We build feed drives for machine tools and sell them from a catalogue to machine builders and to small shops that refit older machines. We need an AC servo motor with its own position encoder, to drive one feed axis.

1. Volume: 5,000 a year.
2. Torque and speed: 23 N m continuous at stall, 69 N m peak, 3000 rpm, both ways.
3. Supply: our three-phase amplifier, 127 V, 33 A continuous and 100 A peak, set for eight poles. It stops the axis itself, so no brake is needed.
4. Machine face: flange 174 mm square with four 13.5 mm holes on a 200 mm circle; spigot 114.3 mm (+0/-0.025), 3 mm high; plain shaft 35 mm (+0.01/0), ending 79 mm from the flange face.
5. Side load: 4 kN at the middle of the free shaft.
6. Room: at most 400 mm behind the flange face. The body stays within the flange's square; connectors, with their delivery covers, may reach 140 mm from the axis on one side.
7. Mass: at most 40 kg.
8. Cables: the machines' plugs fit MS3102A22-22P (power) and MS3102A20-29P (feedback) box receptacles.
9. Signals: 2,500 lines a turn, one index and four commutation signals, from 5 V; also a contact loop that opens if the winding overheats.
10. Surroundings: 40 °C air, coolant splash all round, machine oil at the flange.
11. Service: the encoder can be changed with the motor on the machine, and the shaft seal without opening the winding.
12. Cost: at most 550 dollars in materials, bought parts and labour.
13. Our works: we wind and machine motors. Ordinary machining here scatters by about 0.06 mm; anything closer has to be ground or gauged. Dies and moulds must pay back within two years.

# The design

**Filling a 174 square with torque**

At 3000 rpm, 23 N m is 7.2 kW, and 127 V with 33 A in three phases is 7.3 kVA. So the motor's own voltage must come close to the amplifier's at full speed, and the torque constant must be about 0.70 N m/A.

The flange fixes the width, so I want active iron out to its edge. A cast frame round the stator, with an 8 mm wall, would cut the sheets from 172 to about 156 across. Torque goes with diameter squared, so a 182 stack would have to grow to 221. That makes 421 behind the face, past the 400 limit, and adds 78 sheets to each stack and a large bored casting. I leave the frame out: the stack is the middle of the housing, clamped between two brackets.

The sheet is an octagon, 172 across flats. On the diagonals its flats leave 14 mm to the centres of the mounting holes, so the screws can be reached. Its corners reach out to 93, which gives four tie bolts and four pins a place on an 85 radius, outside the slots. A round sheet of 172 has no such corners.

With a bore of 110 and a length of 182, 23 N m asks 6.6 kPa of shear at the gap, modest enough for ferrite. Here the cost aim decides. Neodymium would shorten the motor, but the length limit doesn't ask for that, and eight ferrite blocks (1.9 kg in all) cost far less. They stand like spokes between steel poles. Surface magnets would need ground arcs, and a band in the air gap to hold them; flat blocks sit under hooks in the pole sheets, and the gap stays at 0.7.

For eight poles I take 36 slots. Poles and slots then line up 72 times a turn, against 24 times with 24 slots, so the cogging is finer. Each coil has 8 turns of seven 0.8 wires. Two parallel paths carry 16.5 A each, or 16.5 / 3.52 = 4.7 A/mm². I estimate 161 V between lines at 3000 rpm with cold magnets, and 142 V with magnets at 80 °C. Nine turns would give 181 V cold and overfill the slots, and seven only 20 N m with magnets at 120 °C, so eight is the compromise.

**Holding the poles at speed**

A pole with its rod and its share of magnet weighs about 1 kg at 41 mm radius, so at 314 rad/s it pulls outward with some 4 kN. A 12 mm rod through each pole takes this into two end plates. Over the full 182 span, the rod alone would bow about 1.5 mm, twice the air gap. A middle disc halves the span, which divides the bow by sixteen, to 0.09. Plates and disc are stainless, so they don't short the magnets.

The plates are shrunk on with at least 0.038 mm. Stainless outgrows the steel shaft by about 0.026 at 120 °C, so little grip is left; a key in each plate backs it and clocks the poles to the encoder's drive slot.

**Shaft and bearings**

The bearing centres are 262 apart, and the 4 kN acts 66 ahead of the front one. The front bearing takes 4 x 328 / 262 = 5.01 kN, the rear one 1.01 kN. A 6308, rated about 41 kN, lasts (41 / 5.01)³ = 548 million turns. A 6306 does behind.

The C45 shaft is most stressed where 35 steps to 40: 4 kN x 48.8 mm is 195 N m, or 46 MPa. Tripled for the sharp corner, that is 140 MPa, against roughly 250 for endless bending.

The front bearing locates the shaft. A screwed-in seal carrier clamps its outer ring. This matters because the aluminium seat outgrows the ring by about 0.05 at 60 K of warming, and the press fit is then gone. The rear ring slides against a wave spring. Its holder is cast iron, which grows like the ring. The holder is separate, because the 108.6 mm rotor has to enter from behind through a 112 opening.

**Clamping a housing made of sheets**

Four M8 bolts pull 8 kN each. Friction at 0.15 gives 4.8 kN; the peak torque asks 69 / 0.085 = 0.8 kN. The rear bearing's load bends the front joint with 235 N m, which shifts the 32 kN clamp by only 7 mm from the axis. Spring pins centre the brackets without play. Two enter from each end and overlap by 34 mm, so every sheet is bitten, centred and earthed.

The brackets are gravity die castings in A356. They mix 17 mm ears with thin walls, and a simple iron die pays back sooner than a pressure die. Spigot, carrier thread and front bearing seat are turned in one chucking, so they run true despite the shop's scatter. A motor takes 364 stator sheets and 2,848 pole sheets, so stamping dies are plainly worth it. The cap is moulded in PA6-GF30.

**Keeping 0.25 mm between two glasses**

An optical disc with 2,500 lines at 26 radius has a pitch of 0.065, and its mask must stand 0.25 away. A disc straight on the motor shaft would save two bearings, but the stack's length alone varies by 0.25. So the encoder has its own housing, bearings and short shaft, driven through a sliding cross with 0.8 of float at each face. The cross has slit tongues that spring in their slots; the slots vary by 0.03 each way, and solid tongues would be either loose or crushed. Curved slots let the whole encoder turn 5° each way for alignment. Disc and mask lie on 0.1 of elastic adhesive, so the growth of the metal doesn't load the glass.

**Leads and assembly**

The power leads run in hairpins so that the receptacle can be lifted. The feedback harness lies in a loop, so the cap comes off before its plug is pulled. A thermostat, opening at 140 °C, is bonded to the rear coil ends.

The stator is wound and varnished, then bolted between the brackets. The balanced rotor is pressed in from behind, and holder, carrier, encoder and cap follow. For service, the cap, two plugs and four screws free the encoder. The seal comes out forwards with its carrier.

**Check against the brief**

- Stall torque: not yet shown with hot magnets. At 33 A I estimate 28.9 N m cold and 25 with magnets at 80 °C. At 120 °C, which the rotor may reach, they are a fifth weaker than cold and leave 0.8 x 28.9 = 23.1, too near 23 for an estimate. A 150 stack would leave only 19 there, so the stack is 182 long (150 x 23 / 19); it must grow again if the heat run finds the magnets hotter, though the room leaves 18 mm for that and the mass only about 1 kg. The coils make some 265 W when hot; the skin, 0.22 m² at 12 W/m²K, sheds about 158 W at 60 K above the air, so the machine must take the rest through the flange. A heat run must show it.
- Peak of 69 N m: missed without phase advance, to be tested with it. I expect 73 at 100 A, and 92 if the amplifier advances the phase, but magnets at 120 °C can take a fifth off, which leaves 58 and 74.
- 3000 rpm: missed without phase advance, to be tested with it. The motor's 161 V cold and 129 with magnets at 120 °C are both above 127, and under load the winding's own drop adds to it, so phase advance is needed here too. Question to the buyer: can your amplifier do that, and bear 161 V if it cuts out at full speed? If not, torque or speed must give way.
- Eight poles, machine face, receptacles: met as drawn, with eight poles, a 174 flange, four 13.5 holes on a 200 circle, a 114.3 spigot (+0/-0.025) 3 high, a 35 shaft (+0.01/0) ending at 79, and MS3102A22-22P and MS3102A20-29P. Spigot and shaft are held closer than the works' 0.06, so they must be ground or gauged.
- Side load: met for strength. Under a constant 4 kN the front bearing lasts 9,100 h at 1000 rpm, but 3,000 h at 3000. The buyer must say how long it has to last; more hours would need a stronger bearing.
- Room: met, with 382 of 400 behind the face, 126.4 of 140 to the power cover's top, and the body, at most 174 across, inside the 174 square.
- Mass: estimated at 39 kg, which is close to 40; to be weighed.
- Signals: provided; accuracy to be tested. Overheating loop: provided; it opens at 140 °C, 15 below the slot insulation's 155, and the test with the rotor locked must show that this is enough.
- Coolant and oil: to be tested. Gaskets, O-ring, lip seal and liquid gasket close the joints; varnish and paint seal the stack's sheets.
- Service: met, though a new encoder must be aligned electrically.
- Cost: not costed; the sum against 550 dollars must be done before release. Ferrite, the missing frame and standard ball bearings serve it.
- Volume and works: stamping, dies and moulds suit 5,000 a year; their payback is not costed, and has to be worked out against the two years. The bearing holder's pilot has 0.03 to 0.087 of play and must be gauged.

Three weak spots remain. Plain polyester in the slots would age above about 130 °C, below the thermostat's 140, and could break down before the loop opens. So the slot liners, separators, wedges and phase bands are aramid-polyester laminate for 155 °C, which costs more. A test with the rotor locked, where one phase runs hottest, must show that no slot passes 155 before the loop opens. The one thermostat sits on one coil; if it opens too late, each phase needs its own. The encoder's plugs are rated 105 °C beside a frame that may reach 100, so the heat run must measure them too. Such a frame also burns a hand, so the catalogue must demand an airy guard wherever the motor can be touched. The cross's spring force will creep down with heat, so it needs a life test.

The model below can't answer for the phase advance or the heat. Its release waits for the buyer's answers, the costing, the tests above and the guard's entry in the catalogue.

design.py (build123d, millimetres) builds the pieces and their assembly, and ends with product, the parts list, where each made piece names the folder of its shop programs. Its other words: bodies: what moves as one, the first standing still; joins: how the copies of a body hold; joints: a tree, each at 0 in the pose drawn; flexible: thin and springy; cables: drawn only; order: each copy with the way it comes from, and how far; show: about six seconds of the product at work; stands: false if it is held, hung or bolted down; mounted: what a wall, door or bench holds; part_of: the larger machine; in_place: wound, tied or threaded where it sits; yearly: how many are made in a year; spec: the ratings, loads, sizes and flows of such a product; drives: what moves each axis; tolerances: datums, sizes and fits that matter, by piece. Part 1 of 3:

FILE: design.py
"""AC servo motor, 174 frame: 8 poles, 23 N m, 3000 rpm, 127 V, 33 A, with an optical pulse coder.

The motor's own frame has z along the shaft, z = 0 on the flange face, and y toward the connectors.
"""
import functools
import math

from build123d import *


# ---- Main lengths, back from the flange face
FRONT_L, STACK_L, REAR_L, CAP_L = 55, 182, 86, 58
GASKET_T, GASKET_GAP = 1.5, 1.2  # nitrile sheet under the receptacles, and the gap that it is squeezed into
SPONGE_T, SPONGE_GAP = 1.5, 1  # closed-cell sponge under the cap, and the height of the stops that set its squeeze
Z_STACK = -FRONT_L
Z_REAR = Z_STACK - STACK_L
Z_BACK = Z_REAR - REAR_L
Z_CAP = Z_BACK - SPONGE_GAP
BODY_AF, BODY_EDGE = 172, 2  # the octagon across flats, and the radius of its edges
CORNER_R = 85  # tie bolts and cap screws take turns in the eight corners
TIE_ANGLES = [67.5 + 90 * k for k in range(4)]
FREE_ANGLES = [a - 45 for a in TIE_ANGLES]
FRONT_DOWELS, REAR_DOWELS = FREE_ANGLES[::2], FREE_ANGLES[1::2]
DIAGONALS = [45 + 90 * k for k in range(4)]
TIE_D, TIE_L, TIE_HOLE, TIE_THREAD_L = 8, 280, 9, 25
TIE_WASHER, PLAIN_WASHER = (15, 1.6, 8.4), (9, 0.8, 4.3)  # ISO 7092 M8 and ISO 7089 M4: outside, thickness, bore
EARTH_WASHER = (8.8, 1.6)  # DIN 7980 M5: outside, thickness
TIE_SEAT_D, EARTH_SEAT_D, SPOT_FACE = 16, 14, 1  # spot faces, bare of paint, under the tie bolts' washers and the earth lug
# The dowels are spring pins to ISO 13337, which centre the brackets on the stack without play. The front pair reaches past the tips
# of the rear pair, so that every sheet is bitten by two of them and is earthed through the rear bracket
DOWEL_D, DOWEL_L, DOWEL_DEPTH, DOWEL_WALL, DOWEL_SLOT, DOWEL_TAPER = 6, 120, 12, 0.75, 0.7, 1.3
STOCK = 1.2  # on the machined faces of the brackets, which are gravity die castings
LEAD = 0.5  # lead-in chamfers
BREAK = 0.3  # on the cut edges that a hand meets
CLEARANCE = {2: 2.2, 3: 3.4, 4: 4.5, 5: 5.5}  # holes for screws, by thread
PITCH = {2: 0.4, 3: 0.5, 4: 0.7, 5: 0.8, 6: 1, 8: 1.25}
TAP_ROOM = 2.5  # pitches that a tap drill goes past the thread

# ---- Front bracket; flange, spigot and shaft end are those of the 174 servo frame (114.3 spigot, 200 circle, M12)
FLANGE, FLANGE_T, FLANGE_CORNER, FLANGE_PARTING, FLANGE_SEAM = 174, 10, 16, 5, 0.4
MOUNT_R, MOUNT_HOLE, EAR_W, EAR_T, EAR_BLEND, EAR_EDGE = 100, 13.5, 28, 17, 3, 2
SPIGOT_D, SPIGOT_H = 114.3, 3
NOSE_D, NOSE_DEPTH = 106, 3  # the recess for the seal carrier
NOSE_THREAD, NOSE_PITCH, THREAD_RELIEF = 95, 1.5, 2.5  # M95 x 1.5, by which the seal carrier clamps the front bearing
FRONT_ROOM_AF, FRONT_WALL = 162, 8
TIE_BOSS_R, DOWEL_BOSS_R = 7.5, 5.5
FRONT_HUB_R, FRONT_HUB_DRAFT, FRONT_SHOULDER_D, FRONT_SHOULDER_T, RIB_T, RIB_H = 58, 8, 80, 4, 5, 20
AXIS_HEIGHT = FLANGE / 2

# ---- Bearings: bore, outside, width, and the outside of the inner ring. All are of class C3, as their tight seats take up the normal clearance
FRONT_BEARING = (40, 90, 23, 56)  # 6308
REAR_BEARING = (30, 72, 19, 44)  # 6306
CODER_BEARING = (10, 22, 6, 13.8)  # 6900
Z_FRONT_BEARING, Z_REAR_BEARING = -15, Z_BACK + 44  # their front faces
Z_COLLAR = Z_FRONT_BEARING - FRONT_BEARING[2]
Z_HUB_END = Z_COLLAR - FRONT_SHOULDER_T
SEAT_GRIP, SEAT_PLAY = 0.02, 0.02  # the front outer ring is tight in its M6 seat of light alloy; the rear one slides in its H7 seat
FRONT_BORE_R, REAR_BORE_R = (FRONT_BEARING[1] - SEAT_GRIP) / 2, (REAR_BEARING[1] + SEAT_PLAY) / 2
WAVE_D, WAVE_BORE, WAVE_T, WAVE_H, WAVE_FREE = 71.5, 61, 0.8, 3, 6
# Circlips to DIN 471: thickness, lug height, width, plier hole, lug width, groove diameter, gap
FRONT_CLIP = (1.75, 6, 4.4, 2.5, 5, 37.5, 5.6)
REAR_CLIP = (1.5, 5, 3.5, 2, 4, 28.6, 4.2)
CODER_CLIP = (1, 3.3, 1.8, 1.5, 3, 9.6, 2.4)
CLIP_PLAY = 0.1

# ---- Nose
SEAL_D, SEAL_W, Z_SEAL = 52, 7, 1.5  # lip seal to DIN 3760, 35 x 52 x 7
CARRIER_FACE = 2.5
CARRIER_PLAY, CARRIER_LIFT = 0.05, 0.5  # it slips into the spigot, and stops on the bearing before it meets the recess's floor
O_RING, O_RING_CORD, O_GROOVE_W, O_GROOVE_DEPTH = 103, 1.5, 2, 1.2
SPANNER_D, SPANNER_DEPTH = 4, 5  # four blind holes in the face groove, for a pin socket
CARRIER_GROOVE, CARRIER_GROOVE_DEPTH, CARRIER_STEP_R = (36, 41), 1.5, 31
CARRIER_BACK, CARRIER_LIP_R, CARRIER_NOSE_R, CARRIER_NOSE_L = -7, 23, 44.5, 2

# ---- Shaft
SHAFT_D, SHAFT_OUT, SHAFT_CHAMFER = 35, 79, 1.5
COLLAR_D, CORE_D, SHOULDER_D, TAIL_D = 52, 45, 38, 22
Z_STEP, Z_TAIL, Z_SHAFT_END = Z_FRONT_BEARING + 5.7, Z_BACK + 21, Z_BACK + 15
# Interference on the diameter. The core's fit is H6/t6: 0.04 at least, of which the stainless plates lose 0.026 at 120 C
BEARING_FIT, SHRINK_FIT, ROD_FIT = 0.01, 0.06, 0.025  # the bearings' seats are k5
KEY_W, KEY_H, KEY_L, KEYSEAT_DEPTH, KEYWAY_DEPTH, KEYSEAT_FIT = 14, 9, 22, 5.5, 3.8, 0.03  # a key to DIN 6885 A for each end plate, in P9 seats
RELIEF_W, RELIEF_DEPTH = 2, 0.3  # grinding reliefs
CENTRE_D, CENTRE_PILOT, CENTRE_DEPTH = 6.7, 3.2, 8  # centre holes, 60 degrees

# ---- Limits of the fits: the nominal diameter, and its lower and upper deviation
SHAFT_LIMITS, SPIGOT_LIMITS = (SHAFT_D, 0, 0.01), (SPIGOT_D, -0.025, 0)  # those of the 174 servo frame
FRONT_SEAT_LIMITS, REAR_SEAT_LIMITS = (FRONT_BEARING[0], 0.002, 0.013), (REAR_BEARING[0], 0.002, 0.011)  # k5
FRONT_BORE_LIMITS, CORE_LIMITS = (FRONT_BEARING[1], -0.028, -0.006), (CORE_D, 0.054, 0.07)  # M6 and t6

# ---- Stator
SHEET_T = 0.5
SHEETS = round(STACK_L / SHEET_T)  # nominal: each stack is gauged under the press, and sheets are added or taken off until it is within 0.25 of its length
SLOTS, COIL_SPAN = 36, 4
BORE_D, TOOTH_W, SLOT_MOUTH = 110, 4, 2.8
MOUTH_R, SLOT_TOP, FLOOR_AT = 56, 56.8, 70
LINER_T, LINER_TOP, LINER_CUFF, VARNISH = 0.25, 56.9, 3, 0.02
STRIP_T, SLOT_LAP = 0.35, 3.5  # wedges and separators: their film, and how far their legs lap the liner, for creepage
LAYER_GAP, LAYER_SHIFT = 0.4, 1  # between the two coils of a slot, for their separator, which lies so far outside the slot's middle
BAND_ROOM, BAND_W, BAND_FROM = 0.25, 14.5, 5  # the band between the two layers of the coil ends: room at each side, width, distance from the stack
COIL_STRAIGHT, COIL_FLARE, COIL_RISE, COIL_NOSE_W, COIL_LIFT, COIL_CORNER = 4, 3, 13, 9.2, 1.5, 35
SLOT_PITCH = 360 / SLOTS
FLOOR_R, FLOOR_ANGLE = FLOOR_AT * math.sin(math.radians(SLOT_PITCH / 2)) - TOOTH_W / 2, 90 + SLOT_PITCH / 2
COIL_INSET = LINER_T + 2 * VARNISH
COIL_IN, COIL_OUT = SLOT_TOP + STRIP_T + VARNISH, FLOOR_AT + (FLOOR_R - COIL_INSET) * math.cos(math.radians(COIL_CORNER))
COIL_MID, COIL_NOSE_R = (COIL_IN + COIL_OUT) / 2, (COIL_OUT - COIL_IN) / 2
NOSE_AT, LAYER_AT = COIL_MID + COIL_LIFT, COIL_MID + LAYER_SHIFT
Z_COIL_END = Z_REAR - COIL_STRAIGHT - COIL_FLARE - COIL_RISE - COIL_NOSE_R
THERMOSTAT = (7, 16, 4)
SLEEVE_T, SLEEVE_PAST = 0.5, 8  # its sleeve reaches so far along the leads, for creepage

# ---- Rotor
POLES, AIR_GAP, POLE_BULGE_R, POLE_INNER_R = 8, 0.7, 38, 27
MAGNET_L, MAGNET_T, MAGNET_IN, MAGNET_H, MAGNET_PLAY, HOOK = 181, 12, 28.5, 22, 0.1, 2.5
ROD_D, ROD_END_D, ROD_R, ROD_OUT, ROD_HOLE, ROD_LEAD = 12, 10, 41, 2, 12.1, 0.3
PLATE_D, PLATE_T, DISC_D, DISC_T = 104, 8, 107, 4
POLE_SHEET_T = SHEET_T  # the stator's coated silicon steel
# Each end plate has a ring of tapped holes for balancing screws. Those drawn offset the keys; the balancing machine
# places the rest, in both planes, to grade G2.5
BALANCE_D, BALANCE_R, FRONT_WEIGHTS, REAR_WEIGHTS = 6, 46, (202.5, 337.5), (247.5, 292.5)
POLE_PITCH = 360 / POLES
SECTION_L = (STACK_L - DISC_T) / 2
POLE_LAYERS = round(SECTION_L / POLE_SHEET_T)
ROD_L = STACK_L + 2 * (PLATE_T + ROD_OUT)

# ---- Rear bracket, from its face on the stack
REAR_PARTING, REAR_DRAFT, REAR_END_DRAFT = 68, 0.7, 5
NOTCH_R = 8  # round the tie bolts' heads
BASE_W, BASE_TOP, BASE_FOOT, POWER_HOLE = 41.5, 102, 2, 32
POWER_AT = REAR_L - 20.5
LUG_IN, LUG_OUT, LUG_T, LUG_CORNER = 33, 60, 15, 7
REAR_ROOM_AF, REAR_WALL, OPENING_D = 162.5, 7, 112
HOLDER_BOSS_R, HOLDER_BOSS_H, CAP_THREAD_L = 5.5, 6, 14
EARTH_AT, EARTH_BOSS_R, EARTH_BOSS_H, EARTH_SCREW_L, EARTH_LUG_T = (-69, 0), 5.5, 10, 10, 1
GROMMET_AT, GROMMET_HOLE, GROMMET_WEB, GROMMET_POCKET = (71.5, 0), 6, 1.5, 12

# ---- Bearing holder, from its face on the rear bracket
HOLDER_D, HOLDER_T, HOLDER_R, HOLDER_SCREW_L, HOLDER_PLAY = 132, 9, 61, 20, 0.03
HOLDER_PILOT_L, HOLDER_HUB_R, HOLDER_POCKET_R, HOLDER_WEB, HOLDER_HOLE_D = 22, 44, 42, 6, 56
HOLDER_SEAT_FLOOR = Z_REAR_BEARING - REAR_BEARING[2] - WAVE_H - Z_BACK
HOLDER_H = Z_REAR_BEARING + 1 - Z_BACK
HOLDER_RECESS = 2  # the encoder's pilot

# ---- Encoder, all of it under the cap
CODER_D, CODER_T, CODER_R, CODER_SCREW_L, CODER_THREAD_L = 108, 5, 48, 12, 9
CODER_SET = 5  # degrees that the encoder turns each way under its screws, to bring its tracks onto the poles
CODER_HUB_D, CODER_HUB_H, CODER_LIP_D, CODER_LIP_T = 30, 13.5, 19.5, 2
# A spacer and a wave washer push the two outer rings apart with 30 N, and the rings are bonded under that preload
BOND_GAP, SPACER_D, SPACER_BORE, SPACER_L = 0.03, 21.9, 18.5, 3
CODER_WAVE_D, CODER_WAVE_BORE, CODER_WAVE_T, CODER_WAVE_H, CODER_WAVE_FREE = 21.6, 17.8, 0.3, 1.2, 2.1
CODER_SPAN = CODER_BEARING[2] + SPACER_L + CODER_WAVE_H
Z_CODER = Z_BACK - HOLDER_T + HOLDER_RECESS
Z_CODER_BACK = Z_CODER - CODER_T
Z_CODER_BEARING = Z_CODER + CODER_HUB_H - CODER_LIP_T
CROSS_D, CROSS_T, CROSS_FLOAT = 14, 2, 0.8  # Oldham coupling; its float takes the stack's tolerance and the growth with heat
DRIVE_SLOT_W, DRIVE_SLOT_DEPTH, TONGUE_L, TONGUE_LEAD = 3, 5, 12, 0.3
# A slit parts each tongue into two leaves, which spring inward and take up the fit. Each bears on two greased lands at its tip,
# which press lightly on the slot at every limit, so that the cross slides and has no backlash
TONGUE_FIT, TONGUE_LAND, TONGUE_LAND_H, TONGUE_LAND_AT, TONGUE_RELIEF = 0.06, 1, 1, 4, 0.1
SLIT_W, SLIT_DEPTH, SLIT_CORNER, SLIT_DRAFT = 1, 3.6, 0.4, 0.5  # its width is that at the floor
SLOT_LIMIT, TONGUE_LIMIT = 0.03, 0.01  # each way: on a slot's width, and on a tongue's free width over its lands
Z_CROSS = Z_SHAFT_END - CROSS_FLOAT - CROSS_T / 2
Z_CODER_SHAFT = Z_CROSS - CROSS_T / 2 - CROSS_FLOAT
CODER_NECK_D, CODER_TABLE_D, CODER_TABLE_T = 13.5, 24, 2
# The light goes from a 0.15 spot through the lens (parallel within 0.5 degrees). Over the gap
# between the chrome faces of disc and mask it spreads 0.004, against lines 0.065 apart. The mask has a grating each for A, /A, B and /B,
# a quarter of a pitch apart, windows for the index and the four commutation tracks, and a half-size window on a clear track for the reference.
LAND_IN, LAND_OUT, LAND_H = 27, 31, 4  # the ring on the housing that carries the mask, turned with the bearings' seat
MASK, MASK_GAP = (34, 8, 1), 0.25
GLASS_D, GLASS_BORE, GLASS_T, TRACK_R = 60, 12, 1.5, 26  # the seven tracks are 4.2 wide together
GLASS_FLAT, GLASS_FLAT_PLAY = 5, 0.02  # a flat in the bore clocks the tracks to the coupling's slot, and so to the poles
# Mask and disc lie on a film of elastic adhesive, which takes up the growth of the metal under them: a UV-curing urethane acrylate for optics
# (modulus 15 MPa at most, 125 C). Spacer beads in it set its thickness
GLASS_BOND = 0.1
Z_MASK = Z_CODER_BACK - LAND_H - GLASS_BOND
Z_GLASS = Z_MASK - MASK[2] - MASK_GAP
RING_D, RING_H, RING_WALL, RING_R, RING_BOSS_R, RING_SCREW_L = 84, 20, 2, 37, 3.8, 30
RING_ANGLES = [90, 210, 330]
LAMP_D, LAMP_H, LAMP_CHIP, LAMP_PITCH, LAMP_HOLE, LAMP_SINK_D, LAMP_SINK = 4.7, 2.7, 1.1, 2.54, 0.7, 5.8, 1.3  # a TO-46 can
LENS_D, LENS_EDGE, LENS_BULGE, LENS_FOCUS, LENS_CLEAR, LENS_TUBE_D = 6, 1.5, 0.96, 8.4, 5.4, 9  # f 10; the focus lies behind its flat face
LENS_AT = RING_H - LAMP_CHIP - LENS_FOCUS
BOARD_T, BOARD_HOLE = 1.6, 3.2
Z_BOARD = Z_CODER_BACK - RING_H
DETECTOR_W, DETECTOR_IN, DETECTOR_OUT, DETECTOR_SCREW_L = 24, 20, 52, 6
DETECTOR_SCREWS, DETECTOR_PLAY = [(-8.5, -35), (8.5, -35)], 0.1  # the board lies in a notch of the mask's ring
# JST GH sockets: ways, and x, y and turn on the board as seen from behind
SIGNAL_SOCKET, RIBBON_SOCKET, THERMAL_SOCKET = (14, 0, 22, 0), (12, 0, -34, 180), (2, -33, 0, 90)
DETECTOR_SOCKET = (12, 0, -47.5, 180)
SOCKET_PITCH, SOCKET_ENDS, SOCKET_DEPTH, SOCKET_H, SOCKET_WALL, PLUG_TOP, PLUG_GRIP = 1.25, 4.5, 4.25, 4.05, 0.5, 7.3, 0.04

# ---- Red cap, from its gasket face
CAP_LIP_AF, CAP_LIP_T, CAP_AF, CAP_DRAFT, CAP_EDGE = 168.5, 4.5, 161, 2, 3.5
FLUTE_R, FLUTE_SHOULDER, CAP_SCREW_L = 7, 6, 16
CAP_WALL, CAP_STOP_D = 3, 9
SEAL_LAND_R = NOTCH_R + 5  # the wall is thicker round the tie bolts' notches, so that the gasket keeps a land of 4.5 there
PAD_W, PAD_TOP, FEEDBACK_AT = 40, 85, 28
PAD_T, FEEDBACK_HOLE = 4, 29
INSERT_D, INSERT_L, INSERT_HOLE_L, INSERT_FLOOR = 4, 4, 5, 1.2  # their holes are blind, so that nothing creeps in along the screws

# ---- Receptacles to MIL-DTL-5015: flange, hole pitch, thread, rear shell
POWER_SHELL = (41.3, 31.75, 34.9, 31)  # MS3102A22, 1 3/8-18 UNEF
FEEDBACK_SHELL = (38.1, 29.4, 31.75, 28)  # MS3102A20, 1 1/4-18 UNEF
SHELL_FLANGE_T, SHELL_H, SHELL_BACK, CUP_END = 3, 19, 8, 14
POWER_PIN_PITCH, POWER_SCREW_L, POWER_THREAD_L, FEEDBACK_SCREW_L = 11, 10, 8, 8
COVER_H, COVER_WALL, COVER_ROOM = 24, 1.2, 0.6
COVER_SLEEVE, SLEEVE_WALL, COVER_GRIP = 9, 1.1, 0.4
LABEL, LABEL_T, Z_LABEL = 47, 0.2, -172

UP = (Align.CENTER, Align.CENTER, Align.MIN)
DOWN = (Align.CENTER, Align.CENTER, Align.MAX)


def polar(radius, angle):
    return radius * math.cos(math.radians(angle)), radius * math.sin(math.radians(angle))


def circle_of(radius, angles):
    return [polar(radius, a) for a in angles]


def square_of(pitch):
    return [(i * pitch / 2, j * pitch / 2) for i, j in ((1, 1), (-1, 1), (-1, -1), (1, -1))]


def at_height(points, z):
    return [(x, y, z) for x, y in points]


def tan(angle):
    return math.tan(math.radians(angle))


def half_section(points):
    """A closed outline of (radius, z) points, to be revolved about z."""
    with BuildSketch(Plane.XZ) as section:
        with BuildLine():
            Polyline(*points, close=True)
        make_face()
    return section.sketch


def octagon(across, z):
    with BuildSketch(Plane.XY.offset(z)) as outline:
        RegularPolygon(across / 2, 8, major_radius=False, rotation=22.5)
        fillet(outline.vertices(), BODY_EDGE)
    return outline.sketch


def room_outline(across, z):
    """The inside of a bracket, with a boss in each corner."""
    with BuildSketch(Plane.XY.offset(z)) as outline:
        RegularPolygon(across / 2, 8, major_radius=False, rotation=22.5)
        with Locations(*circle_of(CORNER_R, TIE_ANGLES)):
            Circle(TIE_BOSS_R, mode=Mode.SUBTRACT)
        with Locations(*circle_of(CORNER_R, FREE_ANGLES)):
            Circle(DOWEL_BOSS_R, mode=Mode.SUBTRACT)
        fillet(outline.vertices(), 4)
    return outline.sketch


def pins(points, z, to, d, draft=1.5):
    """Tapered core pins, d across at z, that reach to another height."""
    with BuildPart() as cores:
        with BuildSketch(Plane.XY.offset(z)):
            with Locations(*points):
                Circle(d / 2)
        extrude(amount=to - z, taper=draft)
    return cores.part


def drilled(d, depth):
    """A blind hole down from z = 0, with the drill's point."""
    with BuildPart() as hole:
        revolve(half_section([(0, 0), (d / 2, 0), (d / 2, -depth), (0, -depth - d / 2 * tan(20))]), Axis.Z)
    return hole.part


def core_d(thread):
    return round(thread - PITCH[thread] + 0.01, 1)


def tapped(thread, depth):
    """A blind thread down from z = 0, with the tap drill's hole beyond it."""
    with BuildPart() as hole:
        Cylinder(thread / 2, depth, align=DOWN)
        add(drilled(core_d(thread), depth + TAP_ROOM * PITCH[thread]))
    return hole.part


# ---------------------------------------------------------------- housing

@functools.cache
def front_core():
    """The die's core through the nose, which draws to the front."""
    nose, shoulder = SPIGOT_H + STOCK, Z_COLLAR + STOCK
    seat_r, hole_r = FRONT_BEARING[1] / 2 - STOCK, FRONT_SHOULDER_D / 2 - STOCK
    with BuildPart() as core:
        revolve(half_section([(0, nose), (seat_r + 1.2, nose), (seat_r, Z_FRONT_BEARING), (seat_r - 0.8, shoulder + 2), (seat_r - 2.5, shoulder),
                              (hole_r, shoulder), (hole_r - 0.3, Z_HUB_END), (0, Z_HUB_END)]), Axis.Z)
    return core.part


def ear_hollows():
    """The blended hollows behind the flange, between each ear and the body."""
    mouth, size = EAR_T + 1, 40
    body = FLANGE / 2 - (mouth - FLANGE_PARTING) * tan(1)
    with BuildPart() as hollows:
        with BuildSketch(Plane.XY.offset(-mouth)):
            with PolarLocations(body + size / 2, 4, DIAGONALS[0]):
                with GridLocations(0, EAR_W + size, 1, 2):
                    RectangleRounded(size, size, EAR_BLEND + 1)
        extrude(amount=mouth - FLANGE_T, taper=1)
        fillet(hollows.edges().group_by(Axis.Z)[-1], EAR_BLEND)
    return hollows.part


@functools.cache
def front_casting():
    back = -FRONT_L - STOCK
    with BuildPart() as room:
        extrude(room_outline(FRONT_ROOM_AF, back), -FRONT_WALL - back, taper=1.2)
        add(pins([(0, 0)], -FRONT_WALL, Z_HUB_END, 2 * FRONT_HUB_R, FRONT_HUB_DRAFT), mode=Mode.SUBTRACT)
        fillet(room.edges().group_by(Axis.Z)[-1], 2)
    with BuildPart() as ribs:
        with BuildSketch(Plane.XY.offset(1 - FRONT_WALL)):
            with PolarLocations((FRONT_HUB_R + FRONT_ROOM_AF / 2) / 2 - 1, 8):
                Rectangle(FRONT_ROOM_AF / 2 - FRONT_HUB_R + 6, RIB_T)
        extrude(amount=FRONT_WALL - 1 - RIB_H, taper=3)
        fillet(ribs.edges().group_by(Axis.Z)[0], 1)
    with BuildPart() as casting:
        with BuildSketch(Plane.XY.offset(-FLANGE_PARTING)):
            RectangleRounded(FLANGE, FLANGE, FLANGE_CORNER)
        extrude(amount=FLANGE_PARTING - EAR_T, taper=1)
        fillet(casting.edges().group_by(Axis.Z)[0], EAR_EDGE)
        add(ear_hollows(), mode=Mode.SUBTRACT)
        extrude(octagon(FLANGE, -FLANGE_PARTING), back + FLANGE_PARTING, taper=1)
        with BuildSketch(Plane.XY.offset(-FLANGE_PARTING)):  # the die's seam runs round the rim as a small step
            RectangleRounded(FLANGE - 2 * FLANGE_SEAM, FLANGE - 2 * FLANGE_SEAM, FLANGE_CORNER - FLANGE_SEAM)
        extrude(amount=FLANGE_PARTING + STOCK, taper=4)
        add(pins([(0, 0)], STOCK, SPIGOT_H + STOCK, SPIGOT_D + 2 * STOCK + 0.4, 3))
        add(room.part, mode=Mode.SUBTRACT)
        add(ribs.part)
        add(front_core(), mode=Mode.SUBTRACT)
        for to in (STOCK, -EAR_T):
            add(pins(circle_of(MOUNT_R, DIAGONALS), -FLANGE_PARTING, to, MOUNT_HOLE - 3, -2), mode=Mode.SUBTRACT)
    return casting.part


# The lathe's cuts, all from the front and in one chucking: the spigot, the carrier's recess, its thread, and the bearing's seat
SPIGOT_R = (SPIGOT_D - 0.01) / 2  # the middle of +0/-0.025
THREAD_R, Z_THREAD_END = NOSE_THREAD / 2, Z_FRONT_BEARING + THREAD_RELIEF
FRONT_FACE = [(SPIGOT_R - LEAD, SPIGOT_H), (SPIGOT_R, SPIGOT_H - LEAD), (SPIGOT_R, 0)]
FRONT_NOSE = [(NOSE_D / 2 + LEAD, SPIGOT_H), (NOSE_D / 2, SPIGOT_H - 2 * LEAD), (NOSE_D / 2, -NOSE_DEPTH), (THREAD_R + RELIEF_DEPTH, -NOSE_DEPTH)]
FRONT_THREAD = [(THREAD_R, -NOSE_DEPTH - RELIEF_DEPTH), (THREAD_R, Z_THREAD_END), (THREAD_R + RELIEF_DEPTH, Z_THREAD_END), (THREAD_R + RELIEF_DEPTH, Z_FRONT_BEARING)]
FRONT_SEAT = [(FRONT_BORE_R + LEAD, Z_FRONT_BEARING), (FRONT_BORE_R, Z_FRONT_BEARING - 2 * LEAD), (FRONT_BORE_R, Z_COLLAR),
              (FRONT_SHOULDER_D / 2, Z_COLLAR), (FRONT_SHOULDER_D / 2, Z_HUB_END - 1)]


def dowel_holes(angles):
    """Blind holes down from z = 0, each with its lead-in."""
    with BuildPart() as holes:
        with Locations(*circle_of(CORNER_R, angles)):
            add(drilled(DOWEL_D, DOWEL_DEPTH + 1))
            Cone(0, DOWEL_D / 2 + LEAD, DOWEL_D / 2 + LEAD, align=DOWN)
    return holes.part


def make_front_bracket():
    with BuildPart() as bracket:
        add(front_casting())
        split(bisect_by=Plane.XY.offset(-FRONT_L))
        revolve(half_section([(0, 9), (FLANGE, 9), (FLANGE, 0), *FRONT_FACE[::-1], *FRONT_NOSE, *FRONT_THREAD, *FRONT_SEAT, (0, FRONT_SEAT[-1][1])]),
                Axis.Z, mode=Mode.SUBTRACT)
        with Locations(*circle_of(MOUNT_R, DIAGONALS)):
            Hole(MOUNT_HOLE / 2)
        with Locations(*circle_of(CORNER_R, TIE_ANGLES)):
            Hole(TIE_D / 2)  # tapped M8
            add(drilled(TIE_HOLE, FRONT_L - TIE_THREAD_L), mode=Mode.SUBTRACT)
        add(mirror(dowel_holes(FRONT_DOWELS), Plane.XY.offset(-FRONT_L / 2), mode=Mode.PRIVATE), mode=Mode.SUBTRACT)
    return bracket.part


POWER_FACE = Plane((0, BASE_TOP, -POWER_AT), x_dir=(1, 0, 0), z_dir=(0, 1, 0))


@functools.cache
def rear_room():
    """The hollow of the rear bracket, which the die's core forms."""
    floor = REAR_WALL - REAR_L
    with BuildPart() as room:
        extrude(room_outline(REAR_ROOM_AF, STOCK), floor - STOCK, taper=1.2)
        fillet(room.edges().group_by(Axis.Z)[0], 2)
        add(pins(circle_of(CORNER_R, TIE_ANGLES), floor, 4 + SPOT_FACE - REAR_PARTING, 2 * NOTCH_R + 8, 3), mode=Mode.SUBTRACT)
        add(pins(circle_of(HOLDER_R + 0.5, DIAGONALS), floor, floor + HOLDER_BOSS_H, 2 * HOLDER_BOSS_R, 4), mode=Mode.SUBTRACT)
        add(pins([EARTH_AT], floor, floor + EARTH_BOSS_H + SPOT_FACE, 2 * EARTH_BOSS_R, 3), mode=Mode.SUBTRACT)
        add(pins([GROMMET_AT], floor, GROMMET_WEB - REAR_L, GROMMET_POCKET, 5))
    return room.part


@functools.cache
def power_core():
    """What the die's slide forms: the way for the leads through the connector's base."""
    with BuildPart() as core:
        with BuildSketch(POWER_FACE.offset(STOCK)):
            Circle(POWER_HOLE / 2 + 0.7)
        extrude(amount=REAR_ROOM_AF / 2 - BASE_TOP - 6, taper=2)
    return core.part


def base_outline(y, flare=0.0):
    """The power connector's base at a height, drafted both ways from the parting."""
    half = BASE_W / 2 + flare
    side = [(half - 0.4, -REAR_L - STOCK - flare), (half, -REAR_PARTING), (half - 0.6, half - POWER_AT)]
    with BuildSketch(Plane.XZ.offset(-y)) as outline:
        Polygon(*side, *[(-x, z) for x, z in side[::-1]], align=None)
        fillet(outline.vertices().filter_by(lambda v: abs(v.X) < half - 0.1), 3 + flare)
    return outline.sketch


@functools.cache
def lug_core():
    # A pocket that lightens the lug from behind
    return pins([(LUG_OUT - 8, 8 - AXIS_HEIGHT)], -REAR_PARTING, LUG_T - 4 - REAR_PARTING, 8, 3)


@functools.cache
def rear_casting():
    back = -REAR_L - STOCK
    with BuildPart() as casting:
        extrude(octagon(BODY_AF, -REAR_PARTING), REAR_PARTING + STOCK, taper=REAR_DRAFT)
        extrude(octagon(BODY_AF, -REAR_PARTING), back + REAR_PARTING, taper=REAR_END_DRAFT)
        extrude(base_outline(BASE_TOP + STOCK), BASE_TOP - REAR_ROOM_AF / 2)
        loft([base_outline(BODY_AF / 2 - BASE_FOOT, 2 * BASE_FOOT), base_outline(BODY_AF / 2 + BASE_FOOT + 0.1, -0.1)], ruled=True)
        split(bisect_by=Plane.XY.offset(back))
        with BuildSketch(Plane.XY.offset(-REAR_PARTING)) as lug:
            Polygon((LUG_IN, -AXIS_HEIGHT), (LUG_OUT, -AXIS_HEIGHT), (LUG_OUT, -LUG_OUT), (LUG_IN, -LUG_OUT), align=None)
            fillet(lug.vertices().group_by(Axis.Y)[0].sort_by(Axis.X)[-1], LUG_CORNER)
        extrude(amount=LUG_T, taper=2)
        add(lug_core(), mode=Mode.SUBTRACT)
        add(rear_room(), mode=Mode.SUBTRACT)
        with BuildSketch(Plane.XY.offset(back)):
            with PolarLocations(CORNER_R + NOTCH_R, 4, TIE_ANGLES[0]):
                SlotCenterToCenter(2 * NOTCH_R, 2 * NOTCH_R + 1)
        extrude(amount=-back - REAR_PARTING, taper=1.7, mode=Mode.SUBTRACT)
        add(pins([(0, 0)], back, REAR_WALL - REAR_L, OPENING_D - 2 * STOCK, 3), mode=Mode.SUBTRACT)
        add(power_core(), mode=Mode.SUBTRACT)
    return casting.part


REAR_OPENING = [(OPENING_D / 2 + LEAD, -REAR_L), (OPENING_D / 2, LEAD - REAR_L), (OPENING_D / 2, REAR_WALL + HOLDER_BOSS_H + 1 - REAR_L)]
EARTH_TOP, TIE_SEAT = REAR_WALL + EARTH_BOSS_H - REAR_L, SPOT_FACE - REAR_PARTING


def make_rear_bracket():
    with BuildPart() as bracket:
        add(rear_casting())
        split(bisect_by=Plane.XY, keep=Keep.BOTTOM)
        split(bisect_by=POWER_FACE, keep=Keep.BOTTOM)
        revolve(half_section([(0, -REAR_L - 9), (FLANGE, -REAR_L - 9), (FLANGE, -REAR_L), *REAR_OPENING, (0, REAR_OPENING[-1][1])]), Axis.Z, mode=Mode.SUBTRACT)
        with Locations(*circle_of(CORNER_R, TIE_ANGLES)):
            Hole(TIE_HOLE / 2)
        with Locations(*at_height(circle_of(CORNER_R, TIE_ANGLES), TIE_SEAT)):
            Cylinder(TIE_SEAT_D / 2, REAR_L, align=DOWN, mode=Mode.SUBTRACT)
        with Locations((*EARTH_AT, EARTH_TOP)):
            Cylinder(EARTH_SEAT_D / 2, 2 * SPOT_FACE, align=UP, mode=Mode.SUBTRACT)
        add(dowel_holes(REAR_DOWELS), mode=Mode.SUBTRACT)
        with Locations(*circle_of(HOLDER_R, DIAGONALS), EARTH_AT):
            Hole(5 / 2)  # tapped M5
        with Locations(GROMMET_AT):
            Hole(GROMMET_HOLE / 2)
        with Locations(*at_height(circle_of(CORNER_R, FREE_ANGLES), -REAR_L)):
            add(tapped(5, CAP_THREAD_L), rotation=(180, 0, 0), mode=Mode.SUBTRACT)
        with Locations(POWER_FACE):
            with Locations(*square_of(POWER_SHELL[1])):
                add(tapped(3, POWER_THREAD_L), mode=Mode.SUBTRACT)
    return bracket.part


# The holder as machined, round from the bearing's mouth; z = 0 on the rear bracket, z toward the rotor
HOLDER_SEAT = [(REAR_BORE_R + 1, HOLDER_H), (REAR_BORE_R, HOLDER_H - 1), (REAR_BORE_R, HOLDER_SEAT_FLOOR),
               (HOLDER_HOLE_D / 2, HOLDER_SEAT_FLOOR), (HOLDER_HOLE_D / 2, HOLDER_SEAT_FLOOR - HOLDER_WEB)]
HOLDER_POCKET = [(CODER_D / 2 + LEAD, -HOLDER_T), (CODER_D / 2, LEAD - HOLDER_T), (CODER_D / 2, HOLDER_RECESS - HOLDER_T),
                 (HOLDER_POCKET_R, HOLDER_RECESS - HOLDER_T), (HOLDER_POCKET_R, HOLDER_SEAT_FLOOR - HOLDER_WEB)]
HOLDER_OUTSIDE = [(HOLDER_HUB_R - 1, HOLDER_H), (HOLDER_HUB_R, HOLDER_H - 1), (HOLDER_HUB_R, HOLDER_PILOT_L),
                  ((OPENING_D - HOLDER_PLAY) / 2 - 1, HOLDER_PILOT_L), ((OPENING_D - HOLDER_PLAY) / 2, HOLDER_PILOT_L - 1),
                  ((OPENING_D - HOLDER_PLAY) / 2, 0), (HOLDER_D / 2, 0)]


def make_bearing_holder():
    with BuildPart() as holder:
        revolve(half_section([*HOLDER_SEAT, *HOLDER_POCKET[::-1], (HOLDER_D / 2 - LEAD, -HOLDER_T), (HOLDER_D / 2, LEAD - HOLDER_T), *HOLDER_OUTSIDE[::-1]]), Axis.Z)
        with Locations(*circle_of(HOLDER_R, DIAGONALS)):
            Hole(CLEARANCE[5] / 2)
        with Locations(*at_height(circle_of(CODER_R, DIAGONALS), HOLDER_RECESS - HOLDER_T)):
            add(tapped(4, CODER_THREAD_L), rotation=(180, 0, 0), mode=Mode.SUBTRACT)
    return holder.part


# The seal carrier: from its nose on the bearing's outer ring over its thread, then along its pilot, then through its bore
CARRIER_R, CARRIER_NECK_R, O_GROOVE_R = (NOSE_D - CARRIER_PLAY) / 2, THREAD_R - 0.8 * NOSE_PITCH, NOSE_D / 2 - O_GROOVE_DEPTH
Z_CARRIER_RIM, Z_CARRIER_TIP = CARRIER_LIFT - NOSE_DEPTH, Z_FRONT_BEARING + CARRIER_NOSE_L
Z_CARRIER_NECK, Z_CARRIER_START = Z_CARRIER_RIM - THREAD_RELIEF, Z_CARRIER_TIP + THREAD_R - CARRIER_NECK_R
CARRIER_THREAD = [(CARRIER_NOSE_R, Z_FRONT_BEARING), (CARRIER_NOSE_R, Z_CARRIER_TIP), (CARRIER_NECK_R, Z_CARRIER_TIP), (THREAD_R, Z_CARRIER_START),
                  (THREAD_R, Z_CARRIER_NECK), (CARRIER_NECK_R, Z_CARRIER_NECK), (CARRIER_NECK_R, Z_CARRIER_RIM)]
CARRIER_PILOT = [(CARRIER_R - LEAD, Z_CARRIER_RIM), (CARRIER_R, Z_CARRIER_RIM + LEAD), (CARRIER_R, CARRIER_FACE - LEAD), (CARRIER_R - LEAD, CARRIER_FACE)]
CARRIER_BORE = [(CARRIER_STEP_R + 1, CARRIER_FACE), (CARRIER_STEP_R, Z_SEAL), (SEAL_D / 2 + LEAD, Z_SEAL), (SEAL_D / 2, Z_SEAL - LEAD),
                (SEAL_D / 2, Z_SEAL - SEAL_W), (CARRIER_LIP_R, Z_SEAL - SEAL_W), (CARRIER_LIP_R, CARRIER_BACK),
                (FRONT_SHOULDER_D / 2, CARRIER_BACK), (FRONT_SHOULDER_D / 2, Z_FRONT_BEARING)]
SPANNER_HOLES = circle_of(sum(CARRIER_GROOVE) / 2, DIAGONALS)


def make_seal_carrier():
    with BuildPart() as carrier:
        revolve(half_section(CARRIER_THREAD + CARRIER_PILOT + CARRIER_BORE), Axis.Z)
        with BuildSketch():
            Circle(NOSE_D)
            Circle(O_GROOVE_R, mode=Mode.SUBTRACT)
        extrude(amount=O_GROOVE_W / 2, both=True, mode=Mode.SUBTRACT)
        with BuildSketch(Plane.XY.offset(CARRIER_FACE)):
            Circle(CARRIER_GROOVE[1])
            Circle(CARRIER_GROOVE[0], mode=Mode.SUBTRACT)
        extrude(amount=-CARRIER_GROOVE_DEPTH, mode=Mode.SUBTRACT)
        chamfer(carrier.edges(Select.LAST).filter_by(GeomType.CIRCLE).group_by(Axis.Z)[-1], BREAK)
        with Locations(*at_height(SPANNER_HOLES, CARRIER_FACE - CARRIER_GROOVE_DEPTH)):
            add(drilled(SPANNER_D, SPANNER_DEPTH), mode=Mode.SUBTRACT)
    return carrier.part


# ---------------------------------------------------------------- stator

def slot_half_width(x, inset=0.0):
    """Half the slot's width at radius x, between teeth with parallel sides."""
    return x * tan(SLOT_PITCH / 2) - (TOOTH_W / 2 + inset) / math.cos(math.radians(SLOT_PITCH / 2))


def on_floor(angle, inset):
    """A point of the slot's round floor, which lies at angle 0."""
    x, y = polar(FLOOR_R - inset, angle)
    return FLOOR_AT + x, y


def both_sides(points):
    return [(x, -y) for x, y in points] + points[::-1]


def slot_shape(side, inset=0.0):
    """A pear-shaped slot along x: the points of one side, which runs on into the round floor."""
    x, y = on_floor(FLOOR_ANGLE, inset)
    with BuildSketch() as slot:
        with BuildLine():
            Polyline(*both_sides([(x, y), *side[::-1]]))
            ThreePointArc((x, y), on_floor(0, inset), (x, -y))
        make_face()
    return slot.sketch


def slot_outline():
    return slot_shape([(BORE_D / 2 - 2, SLOT_MOUTH / 2), (MOUTH_R, SLOT_MOUTH / 2), (SLOT_TOP, slot_half_width(SLOT_TOP))])


def make_stator_sheet():
    with BuildPart() as sheet:
        with BuildSketch():
            add(octagon(BODY_AF, 0))
            Circle(BORE_D / 2, mode=Mode.SUBTRACT)
            with PolarLocations(0, SLOTS):
                add(slot_outline(), mode=Mode.SUBTRACT)
            with Locations(*circle_of(CORNER_R, TIE_ANGLES)):
                Circle(TIE_HOLE / 2, mode=Mode.SUBTRACT)
            with Locations(*circle_of(CORNER_R, FREE_ANGLES)):
                Circle(DOWEL_D / 2, mode=Mode.SUBTRACT)
        extrude(amount=SHEET_T)
    return sheet.part


def liner_outline(inset):
    return slot_shape([(LINER_TOP, slot_half_width(LINER_TOP, inset))], inset)


def make_slot_liner():
    with BuildPart() as liner:
        with BuildSketch():
            add(liner_outline(VARNISH))
            add(liner_outline(VARNISH + LINER_T), mode=Mode.SUBTRACT)
        extrude(amount=STACK_L / 2 + LINER_CUFF, both=True)
    return liner.part


def slot_channel(radius, way):
    """The section of a U of film in the lined slot: its back lies at a radius, and its legs run outward (1) or inward (-1) along the liner."""
    with BuildSketch() as channel:
        for depth, mode in ((0, Mode.ADD), (STRIP_T, Mode.SUBTRACT)):
            with BuildSketch(mode=mode) as skin:
                Polygon(*both_sides([(x, slot_half_width(x, COIL_INSET + depth)) for x in (radius + way * depth, radius + way * SLOT_LAP)]), align=None)
                fillet(skin.vertices().group_by(Axis.X, reverse=way < 0)[0], 1.5 * STRIP_T - depth)
    return channel.sketch


WEDGE, SEPARATOR = (SLOT_TOP, 1), (LAYER_AT + STRIP_T / 2, -1)


def make_slot_wedge():
    with BuildPart() as wedge:
        extrude(slot_channel(*WEDGE), STACK_L / 2 + LINER_CUFF, both=True)
    return wedge.part


def make_slot_separator():
    with BuildPart() as separator:
        extrude(slot_channel(*SEPARATOR), STACK_L / 2 + LINER_CUFF, both=True)
    return separator.part


BAND_ARC = 359.5


def make_phase_band():
    """It lies between the inner and the outer layer of the coil ends, where coils of different phases cross."""
    with BuildPart() as band:
        revolve(half_section([(LAYER_AT, 0), (LAYER_AT + LINER_T, 0), (LAYER_AT + LINER_T, BAND_W), (LAYER_AT, BAND_W)]), Axis.Z, BAND_ARC)
    return band.part


def bundle(layer, angle, z, flared):
    """A cut through one side of a coil: the inner layer (-1) or the outer (1), in the slot or flared beyond it."""
    if layer < 0:
        side = [(x, slot_half_width(x, COIL_INSET + STRIP_T + LAYER_GAP / 4)) for x in (COIL_IN, LAYER_AT - LAYER_GAP / 2)]
        spread = [COIL_IN + COIL_LIFT, LAYER_AT - 0.7 * BAND_ROOM]
    else:
        floor = [on_floor(a, COIL_INSET) for a in (FLOOR_ANGLE, COIL_CORNER)]
        top = LAYER_AT + LAYER_GAP / 2
        side = [(top, slot_half_width(top, COIL_INSET)), *floor]
        spread = [LAYER_AT + LINER_T + BAND_ROOM] + [x + COIL_LIFT for x, _ in floor]
    if flared:
        side = [(x, COIL_NOSE_W / 2 - 0.5 * (k > 1)) for k, x in enumerate(spread)]
    with BuildSketch(Plane.XY.offset(z).rotated((0, 0, angle))) as section:
        Polygon(*both_sides(side), align=None)
    return section.sketch


def make_coil():
    """A diamond coil: one side in the top of a slot, the other in the bottom of the slot that lies a span on."""
    half = COIL_SPAN * SLOT_PITCH / 2
    straight = STACK_L / 2 + COIL_STRAIGHT
    nose = straight + COIL_FLARE + COIL_RISE
    way = [(half, straight, False), (0.85 * half, straight + COIL_FLARE, True), (0.425 * half, nose - COIL_RISE / 2, True), (0, nose, True)]
    way = [(a, -z, flared) for a, z, flared in way[::-1]] + way
    with BuildPart() as coil:
        for layer in (-1, 1):
            loft([bundle(layer, layer * a, z, flared) for a, z, flared in way], ruled=True)
        for end in (-1, 1):
            with BuildSketch(Plane.XZ):
                with BuildLine():
                    turn = CenterArc((NOSE_AT, end * nose), COIL_NOSE_R, 0, end * 180)
                    Line(turn @ 1, turn @ 0)
                make_face()
            extrude(amount=COIL_NOSE_W / 2, both=True)
    return coil.part


# ---------------------------------------------------------------- rotor

def step_down(r, z, way):
    """A grinding relief at the foot of a shoulder at z, in a seat of radius r that lies on the side 'way'."""
    points = [(r, z + way * RELIEF_W), (r - RELIEF_DEPTH, z + way * RELIEF_W), (r - RELIEF_DEPTH, z)]
    return points if way > 0 else points[::-1]


def clip_groove(r, z, clip):
    """A circlip's groove, from z toward the front."""
    top = z + clip[0] + CLIP_PLAY
    return [(r, top), (clip[5] / 2, top), (clip[5] / 2, z), (r, z)]


FRONT_SEAT_R, CORE_R, REAR_SEAT_R = (FRONT_BEARING[0] + BEARING_FIT) / 2, (CORE_D + SHRINK_FIT) / 2, (REAR_BEARING[0] + BEARING_FIT) / 2
Z_KEYS = (Z_STACK + PLATE_T / 2, Z_REAR - PLATE_T / 2)  # their straight flanks fill the end plates
Z_PLATE, Z_CORE_END = Z_STACK + PLATE_T, Z_KEYS[1] - KEY_L / 2 - 3
Z_REAR_CLIP = Z_REAR_BEARING - REAR_BEARING[2] - REAR_CLIP[0] - CLIP_PLAY
KEYSEATS = [Plane((0, CORE_D / 2 - KEYSEAT_DEPTH, z), x_dir=(0, 0, 1), z_dir=(0, 1, 0)) for z in Z_KEYS]

def make_shaft():
    outline = [(0, SHAFT_OUT), (SHAFT_D / 2 - SHAFT_CHAMFER, SHAFT_OUT), (SHAFT_D / 2, SHAFT_OUT - SHAFT_CHAMFER), (SHAFT_D / 2, Z_STEP),
               (FRONT_SEAT_R - LEAD, Z_STEP), (FRONT_SEAT_R, Z_STEP - LEAD), *clip_groove(FRONT_SEAT_R, Z_FRONT_BEARING, FRONT_CLIP),
               *step_down(FRONT_SEAT_R, Z_COLLAR, 1), (COLLAR_D / 2, Z_COLLAR), (COLLAR_D / 2, Z_PLATE), *step_down(CORE_R, Z_PLATE, -1),
               (CORE_R, Z_CORE_END + 1), (CORE_R - 1, Z_CORE_END), (SHOULDER_D / 2, Z_CORE_END), (SHOULDER_D / 2, Z_REAR_BEARING),
               *step_down(REAR_SEAT_R, Z_REAR_BEARING, -1), *clip_groove(REAR_SEAT_R, Z_REAR_CLIP, REAR_CLIP),
               (REAR_SEAT_R, Z_TAIL + LEAD), (REAR_SEAT_R - LEAD, Z_TAIL), (TAIL_D / 2, Z_TAIL),
               (TAIL_D / 2, Z_SHAFT_END + LEAD), (TAIL_D / 2 - LEAD, Z_SHAFT_END), (0, Z_SHAFT_END)]
    with BuildPart() as shaft:
        revolve(half_section(outline), Axis.Z)
        with Locations(Location((0, 0, SHAFT_OUT)), Location((0, 0, Z_SHAFT_END), (180, 0, 0))):
            add(drilled(CENTRE_PILOT, CENTRE_DEPTH), mode=Mode.SUBTRACT)
            Cone(0, CENTRE_D / 2, CENTRE_D / 2 / tan(30), align=DOWN, mode=Mode.SUBTRACT)
        with Locations((0, 0, Z_SHAFT_END)):
            Box(2 * TAIL_D, DRIVE_SLOT_W, DRIVE_SLOT_DEPTH, align=UP, mode=Mode.SUBTRACT)  # drives the coupling
        with BuildSketch(*KEYSEATS):
            SlotOverall(KEY_L, KEY_W - KEYSEAT_FIT)
        extrude(amount=COLLAR_D / 2, mode=Mode.SUBTRACT)
    return shaft.part


POLE_TOP = BORE_D / 2 - AIR_GAP
POCKET = (MAGNET_IN - MAGNET_PLAY, MAGNET_IN + MAGNET_H + MAGNET_PLAY, MAGNET_T / 2 + MAGNET_PLAY)  # in, out, half width


def make_pole_sheet():
    """One pole, along x: a bulged face, and a hook over and under the magnet at each side."""
    inner, outer, half = POCKET
    with BuildPart() as sheet:
        with BuildSketch() as outline:
            with Locations((POLE_TOP - POLE_BULGE_R, 0)):
                Circle(POLE_BULGE_R)
            Polygon((0, 0), polar(BORE_D, -POLE_PITCH / 2), polar(BORE_D, POLE_PITCH / 2), align=None, mode=Mode.INTERSECT)
            Circle(POLE_INNER_R, mode=Mode.SUBTRACT)
            with PolarLocations((inner + outer) / 2, 2, -POLE_PITCH / 2, 2 * POLE_PITCH):
                Rectangle(outer - inner, 2 * half, mode=Mode.SUBTRACT)
                Rectangle(BORE_D, 2 * (half - HOOK), mode=Mode.SUBTRACT)
            with Locations((ROD_R, 0)):
                Circle(ROD_HOLE / 2, mode=Mode.SUBTRACT)
        extrude(amount=POLE_SHEET_T)
    return sheet.part


ROD_ANGLES = [k * POLE_PITCH for k in range(POLES)]
MAGNET_ANGLES = [a + POLE_PITCH / 2 for a in ROD_ANGLES]


def make_end_plate():
    with BuildPart() as plate:
        Cylinder(PLATE_D / 2, PLATE_T, align=DOWN)
        CounterSinkHole(CORE_D / 2, CORE_D / 2 + LEAD, counter_sink_angle=90)
        with Locations(*circle_of(ROD_R, ROD_ANGLES)):
            CounterSinkHole(ROD_END_D / 2, ROD_END_D / 2 + ROD_LEAD, counter_sink_angle=90)
        with Locations(*circle_of(BALANCE_R, MAGNET_ANGLES)):
            Hole(BALANCE_D / 2)  # tapped M6
        Box(CORE_D / 2 + KEYWAY_DEPTH, KEY_W, PLATE_T, align=(Align.MIN, Align.CENTER, Align.MAX), mode=Mode.SUBTRACT)  # the keyway
    return plate.part


WINDOW, WINDOW_CORNER = (MAGNET_H + 0.6, MAGNET_T + 0.6), 0.5


def make_middle_disc():
    with BuildPart() as disc:
        Cylinder(DISC_D / 2, DISC_T, align=DOWN)
        CounterSinkHole(CORE_D / 2, CORE_D / 2 + LEAD, counter_sink_angle=90)
        with Locations(*circle_of(ROD_R, ROD_ANGLES)):
            CounterSinkHole(ROD_HOLE / 2, ROD_HOLE / 2 + ROD_LEAD, counter_sink_angle=90)
        with BuildSketch():
            with PolarLocations(MAGNET_IN + MAGNET_H / 2, POLES, MAGNET_ANGLES[0]):
                RectangleRounded(*WINDOW, WINDOW_CORNER)
        extrude(amount=-DISC_T, mode=Mode.SUBTRACT)
    return disc.part


ROD_END_R, ROD_END_L = (ROD_END_D + ROD_FIT) / 2, PLATE_T + ROD_OUT
ROD_END = [(ROD_END_R - 2 * LEAD, 0), (ROD_END_R, 2 * LEAD), (ROD_END_R, ROD_END_L), (ROD_D / 2 - ROD_LEAD, ROD_END_L), (ROD_D / 2, ROD_END_L + ROD_LEAD)]


def make_rotor_rod():
    """The end plates are pressed on up to its two shoulders."""
    with BuildPart() as rod:
        revolve(half_section([(0, 0), *ROD_END, *[(r, ROD_L - z) for r, z in ROD_END[::-1]], (0, ROD_L)]), Axis.Z)
    return rod.part


def make_magnet():
    with BuildPart() as magnet:
        Box(MAGNET_H, MAGNET_T, MAGNET_L)
        chamfer(magnet.edges(), LEAD)
    return magnet.part


# ---------------------------------------------------------------- encoder

CODER_OUTSIDE = [(CODER_HUB_D / 2 - LEAD, CODER_HUB_H), (CODER_HUB_D / 2, CODER_HUB_H - LEAD), (CODER_HUB_D / 2, 0),
                 ((CODER_D - HOLDER_PLAY) / 2 - LEAD, 0), ((CODER_D - HOLDER_PLAY) / 2, -LEAD), ((CODER_D - HOLDER_PLAY) / 2, -CODER_T)]
CODER_LAND = [(LAND_OUT, -CODER_T), (LAND_OUT, -CODER_T - LAND_H), (LAND_IN, -CODER_T - LAND_H), (LAND_IN, -CODER_T)]
CODER_BORE_R = (CODER_BEARING[1] + BOND_GAP) / 2
CODER_BORE = [(CODER_BORE_R + LEAD, -CODER_T), (CODER_BORE_R, LEAD - CODER_T), (CODER_BORE_R, CODER_HUB_H - CODER_LIP_T),
              (CODER_LIP_D / 2, CODER_HUB_H - CODER_LIP_T), (CODER_LIP_D / 2, CODER_HUB_H)]


def setting_slots(stock=0.0):
    """The die's cores for the four curved slots, which are narrowest under the screws' heads."""
    with BuildPart() as cores:
        with BuildSketch(Plane.XY.offset(-CODER_T)) as slots:
            for angle in DIAGONALS:
                SlotArc(Edge.make_circle(CODER_R, start_angle=angle - CODER_SET, end_angle=angle + CODER_SET), CLEARANCE[4])
        extrude(slots.sketch, CODER_T + stock, dir=(0, 0, 1), taper=-2)
        if stock:
            extrude(slots.sketch, stock, dir=(0, 0, -1), taper=2)
    return cores.part


def make_encoder_housing():
    with BuildPart() as housing:
        revolve(half_section(CODER_OUTSIDE + CODER_LAND + CODER_BORE), Axis.Z)
        with Locations((0, -TRACK_R, -CODER_T)):
            Box(DETECTOR_W + DETECTOR_PLAY, LAND_IN, LAND_H, align=DOWN, mode=Mode.SUBTRACT)  # the notch for the detector board
        add(setting_slots(), mode=Mode.SUBTRACT)
        with Locations(*circle_of(RING_R, RING_ANGLES)):
            Hole(3 / 2)  # tapped M3
        with Locations(*DETECTOR_SCREWS):
            Hole(2 / 2)  # tapped M2
    return housing.part


def make_encoder_spacer():
    with BuildPart() as spacer:
        Cylinder(SPACER_D / 2, SPACER_L, align=UP)
        Hole(SPACER_BORE / 2)
    return spacer.part


# The encoder's shaft, from its slotted end
CODER_SEAT_R = (CODER_BEARING[0] + BEARING_FIT) / 2
CODER_CLIP_AT = Z_CODER_BEARING - Z_CODER_SHAFT
CODER_NECK_AT = CODER_CLIP_AT - CODER_SPAN - CODER_BEARING[2]
CODER_TABLE_AT = Z_GLASS + GLASS_BOND - Z_CODER_SHAFT
CODER_SHAFT_L = GLASS_T + 1 - CODER_TABLE_AT
CODER_PILOT_R, CODER_FLAT = GLASS_BORE / 2 - 0.03, GLASS_FLAT - GLASS_FLAT_PLAY


def make_encoder_shaft():
    outline = [(0, 0), (CODER_SEAT_R - LEAD, 0), (CODER_SEAT_R, -LEAD), *clip_groove(CODER_SEAT_R, CODER_CLIP_AT, CODER_CLIP),
               (CODER_SEAT_R, CODER_NECK_AT), (CODER_NECK_D / 2, CODER_NECK_AT), (CODER_NECK_D / 2, CODER_TABLE_AT + CODER_TABLE_T),
               (CODER_TABLE_D / 2, CODER_TABLE_AT + CODER_TABLE_T), (CODER_TABLE_D / 2, CODER_TABLE_AT), (CODER_PILOT_R, CODER_TABLE_AT),
               (CODER_PILOT_R, LEAD - CODER_SHAFT_L), (CODER_PILOT_R - LEAD, -CODER_SHAFT_L), (0, -CODER_SHAFT_L)]
    with BuildPart() as shaft:
        revolve(half_section(outline), Axis.Z)
        Box(DRIVE_SLOT_W, 2 * CODER_BEARING[0], DRIVE_SLOT_DEPTH, align=DOWN, mode=Mode.SUBTRACT)  # driven by the coupling
        with Locations((0, CODER_FLAT, CODER_TABLE_AT)):
            Box(GLASS_BORE, GLASS_BORE, GLASS_BORE, align=(Align.CENTER, Align.MIN, Align.MAX), mode=Mode.SUBTRACT)  # clocks the disc
    return shaft.part


TONGUE_W, TONGUE_H = DRIVE_SLOT_W + TONGUE_FIT, DRIVE_SLOT_DEPTH - CROSS_FLOAT


def coupling_cross(stock):
    """A disc with a slit tongue on each face, square to each other. As moulded, the lands have stock and run down to the disc, so that they draw."""
    tip = CROSS_T / 2 + TONGUE_H
    lands = [(side * TONGUE_LAND_AT, TONGUE_LAND, TONGUE_H if stock else TONGUE_LAND_H, stock) for side in (1, -1)]
    with BuildPart() as cross:
        Cylinder(CROSS_D / 2, CROSS_T)
        for way, turn, along in ((1, 0, Axis.X), (-1, 90, Axis.Y)):
            for centre, length, height, proud in ((0, TONGUE_L, TONGUE_H, -TONGUE_RELIEF), *lands):
                with BuildPart() as block:
                    with BuildSketch(Plane.XY.offset(way * (tip - height))):
                        with Locations(polar(centre, turn)):
                            Rectangle(length, TONGUE_W + 2 * proud, rotation=turn)
                    extrude(amount=way * height)
                    chamfer(block.edges().filter_by(along).group_by(Axis.Z, reverse=way > 0)[0], TONGUE_LEAD + proud)
            with BuildPart(mode=Mode.SUBTRACT) as slit:
                with BuildSketch(Plane.XY.offset(way * (tip - SLIT_DEPTH))):
                    Rectangle(CROSS_D, SLIT_W, rotation=turn)
                extrude(amount=way * SLIT_DEPTH, taper=-SLIT_DRAFT)
                fillet(slit.edges().filter_by(along).group_by(Axis.Z, reverse=way < 0)[0], SLIT_CORNER)
    return cross.part


def make_coupling_cross():
    return coupling_cross(0)


def make_code_disc():
    with BuildPart() as disc:
        with BuildSketch():
            Circle(GLASS_D / 2)
            with BuildSketch(mode=Mode.SUBTRACT):
                Circle(GLASS_BORE / 2)
                with Locations((0, GLASS_FLAT)):
                    Rectangle(GLASS_BORE, GLASS_BORE, align=(Align.CENTER, Align.MIN), mode=Mode.SUBTRACT)
        extrude(amount=GLASS_T)
    return disc.part


def make_index_mask():
    with BuildPart() as mask:
        Box(*MASK, align=UP)
    return mask.part


def make_lens():
    with BuildPart() as lens:
        with BuildSketch(Plane.XZ):
            with BuildLine():
                TangentArc((0, LENS_EDGE + LENS_BULGE), (LENS_D / 2, LENS_EDGE), tangent=(1, 0))
                Polyline((LENS_D / 2, LENS_EDGE), (LENS_D / 2, 0), (0, 0), (0, LENS_EDGE + LENS_BULGE))
            make_face()
        revolve(axis=Axis.Z)
    return lens.part
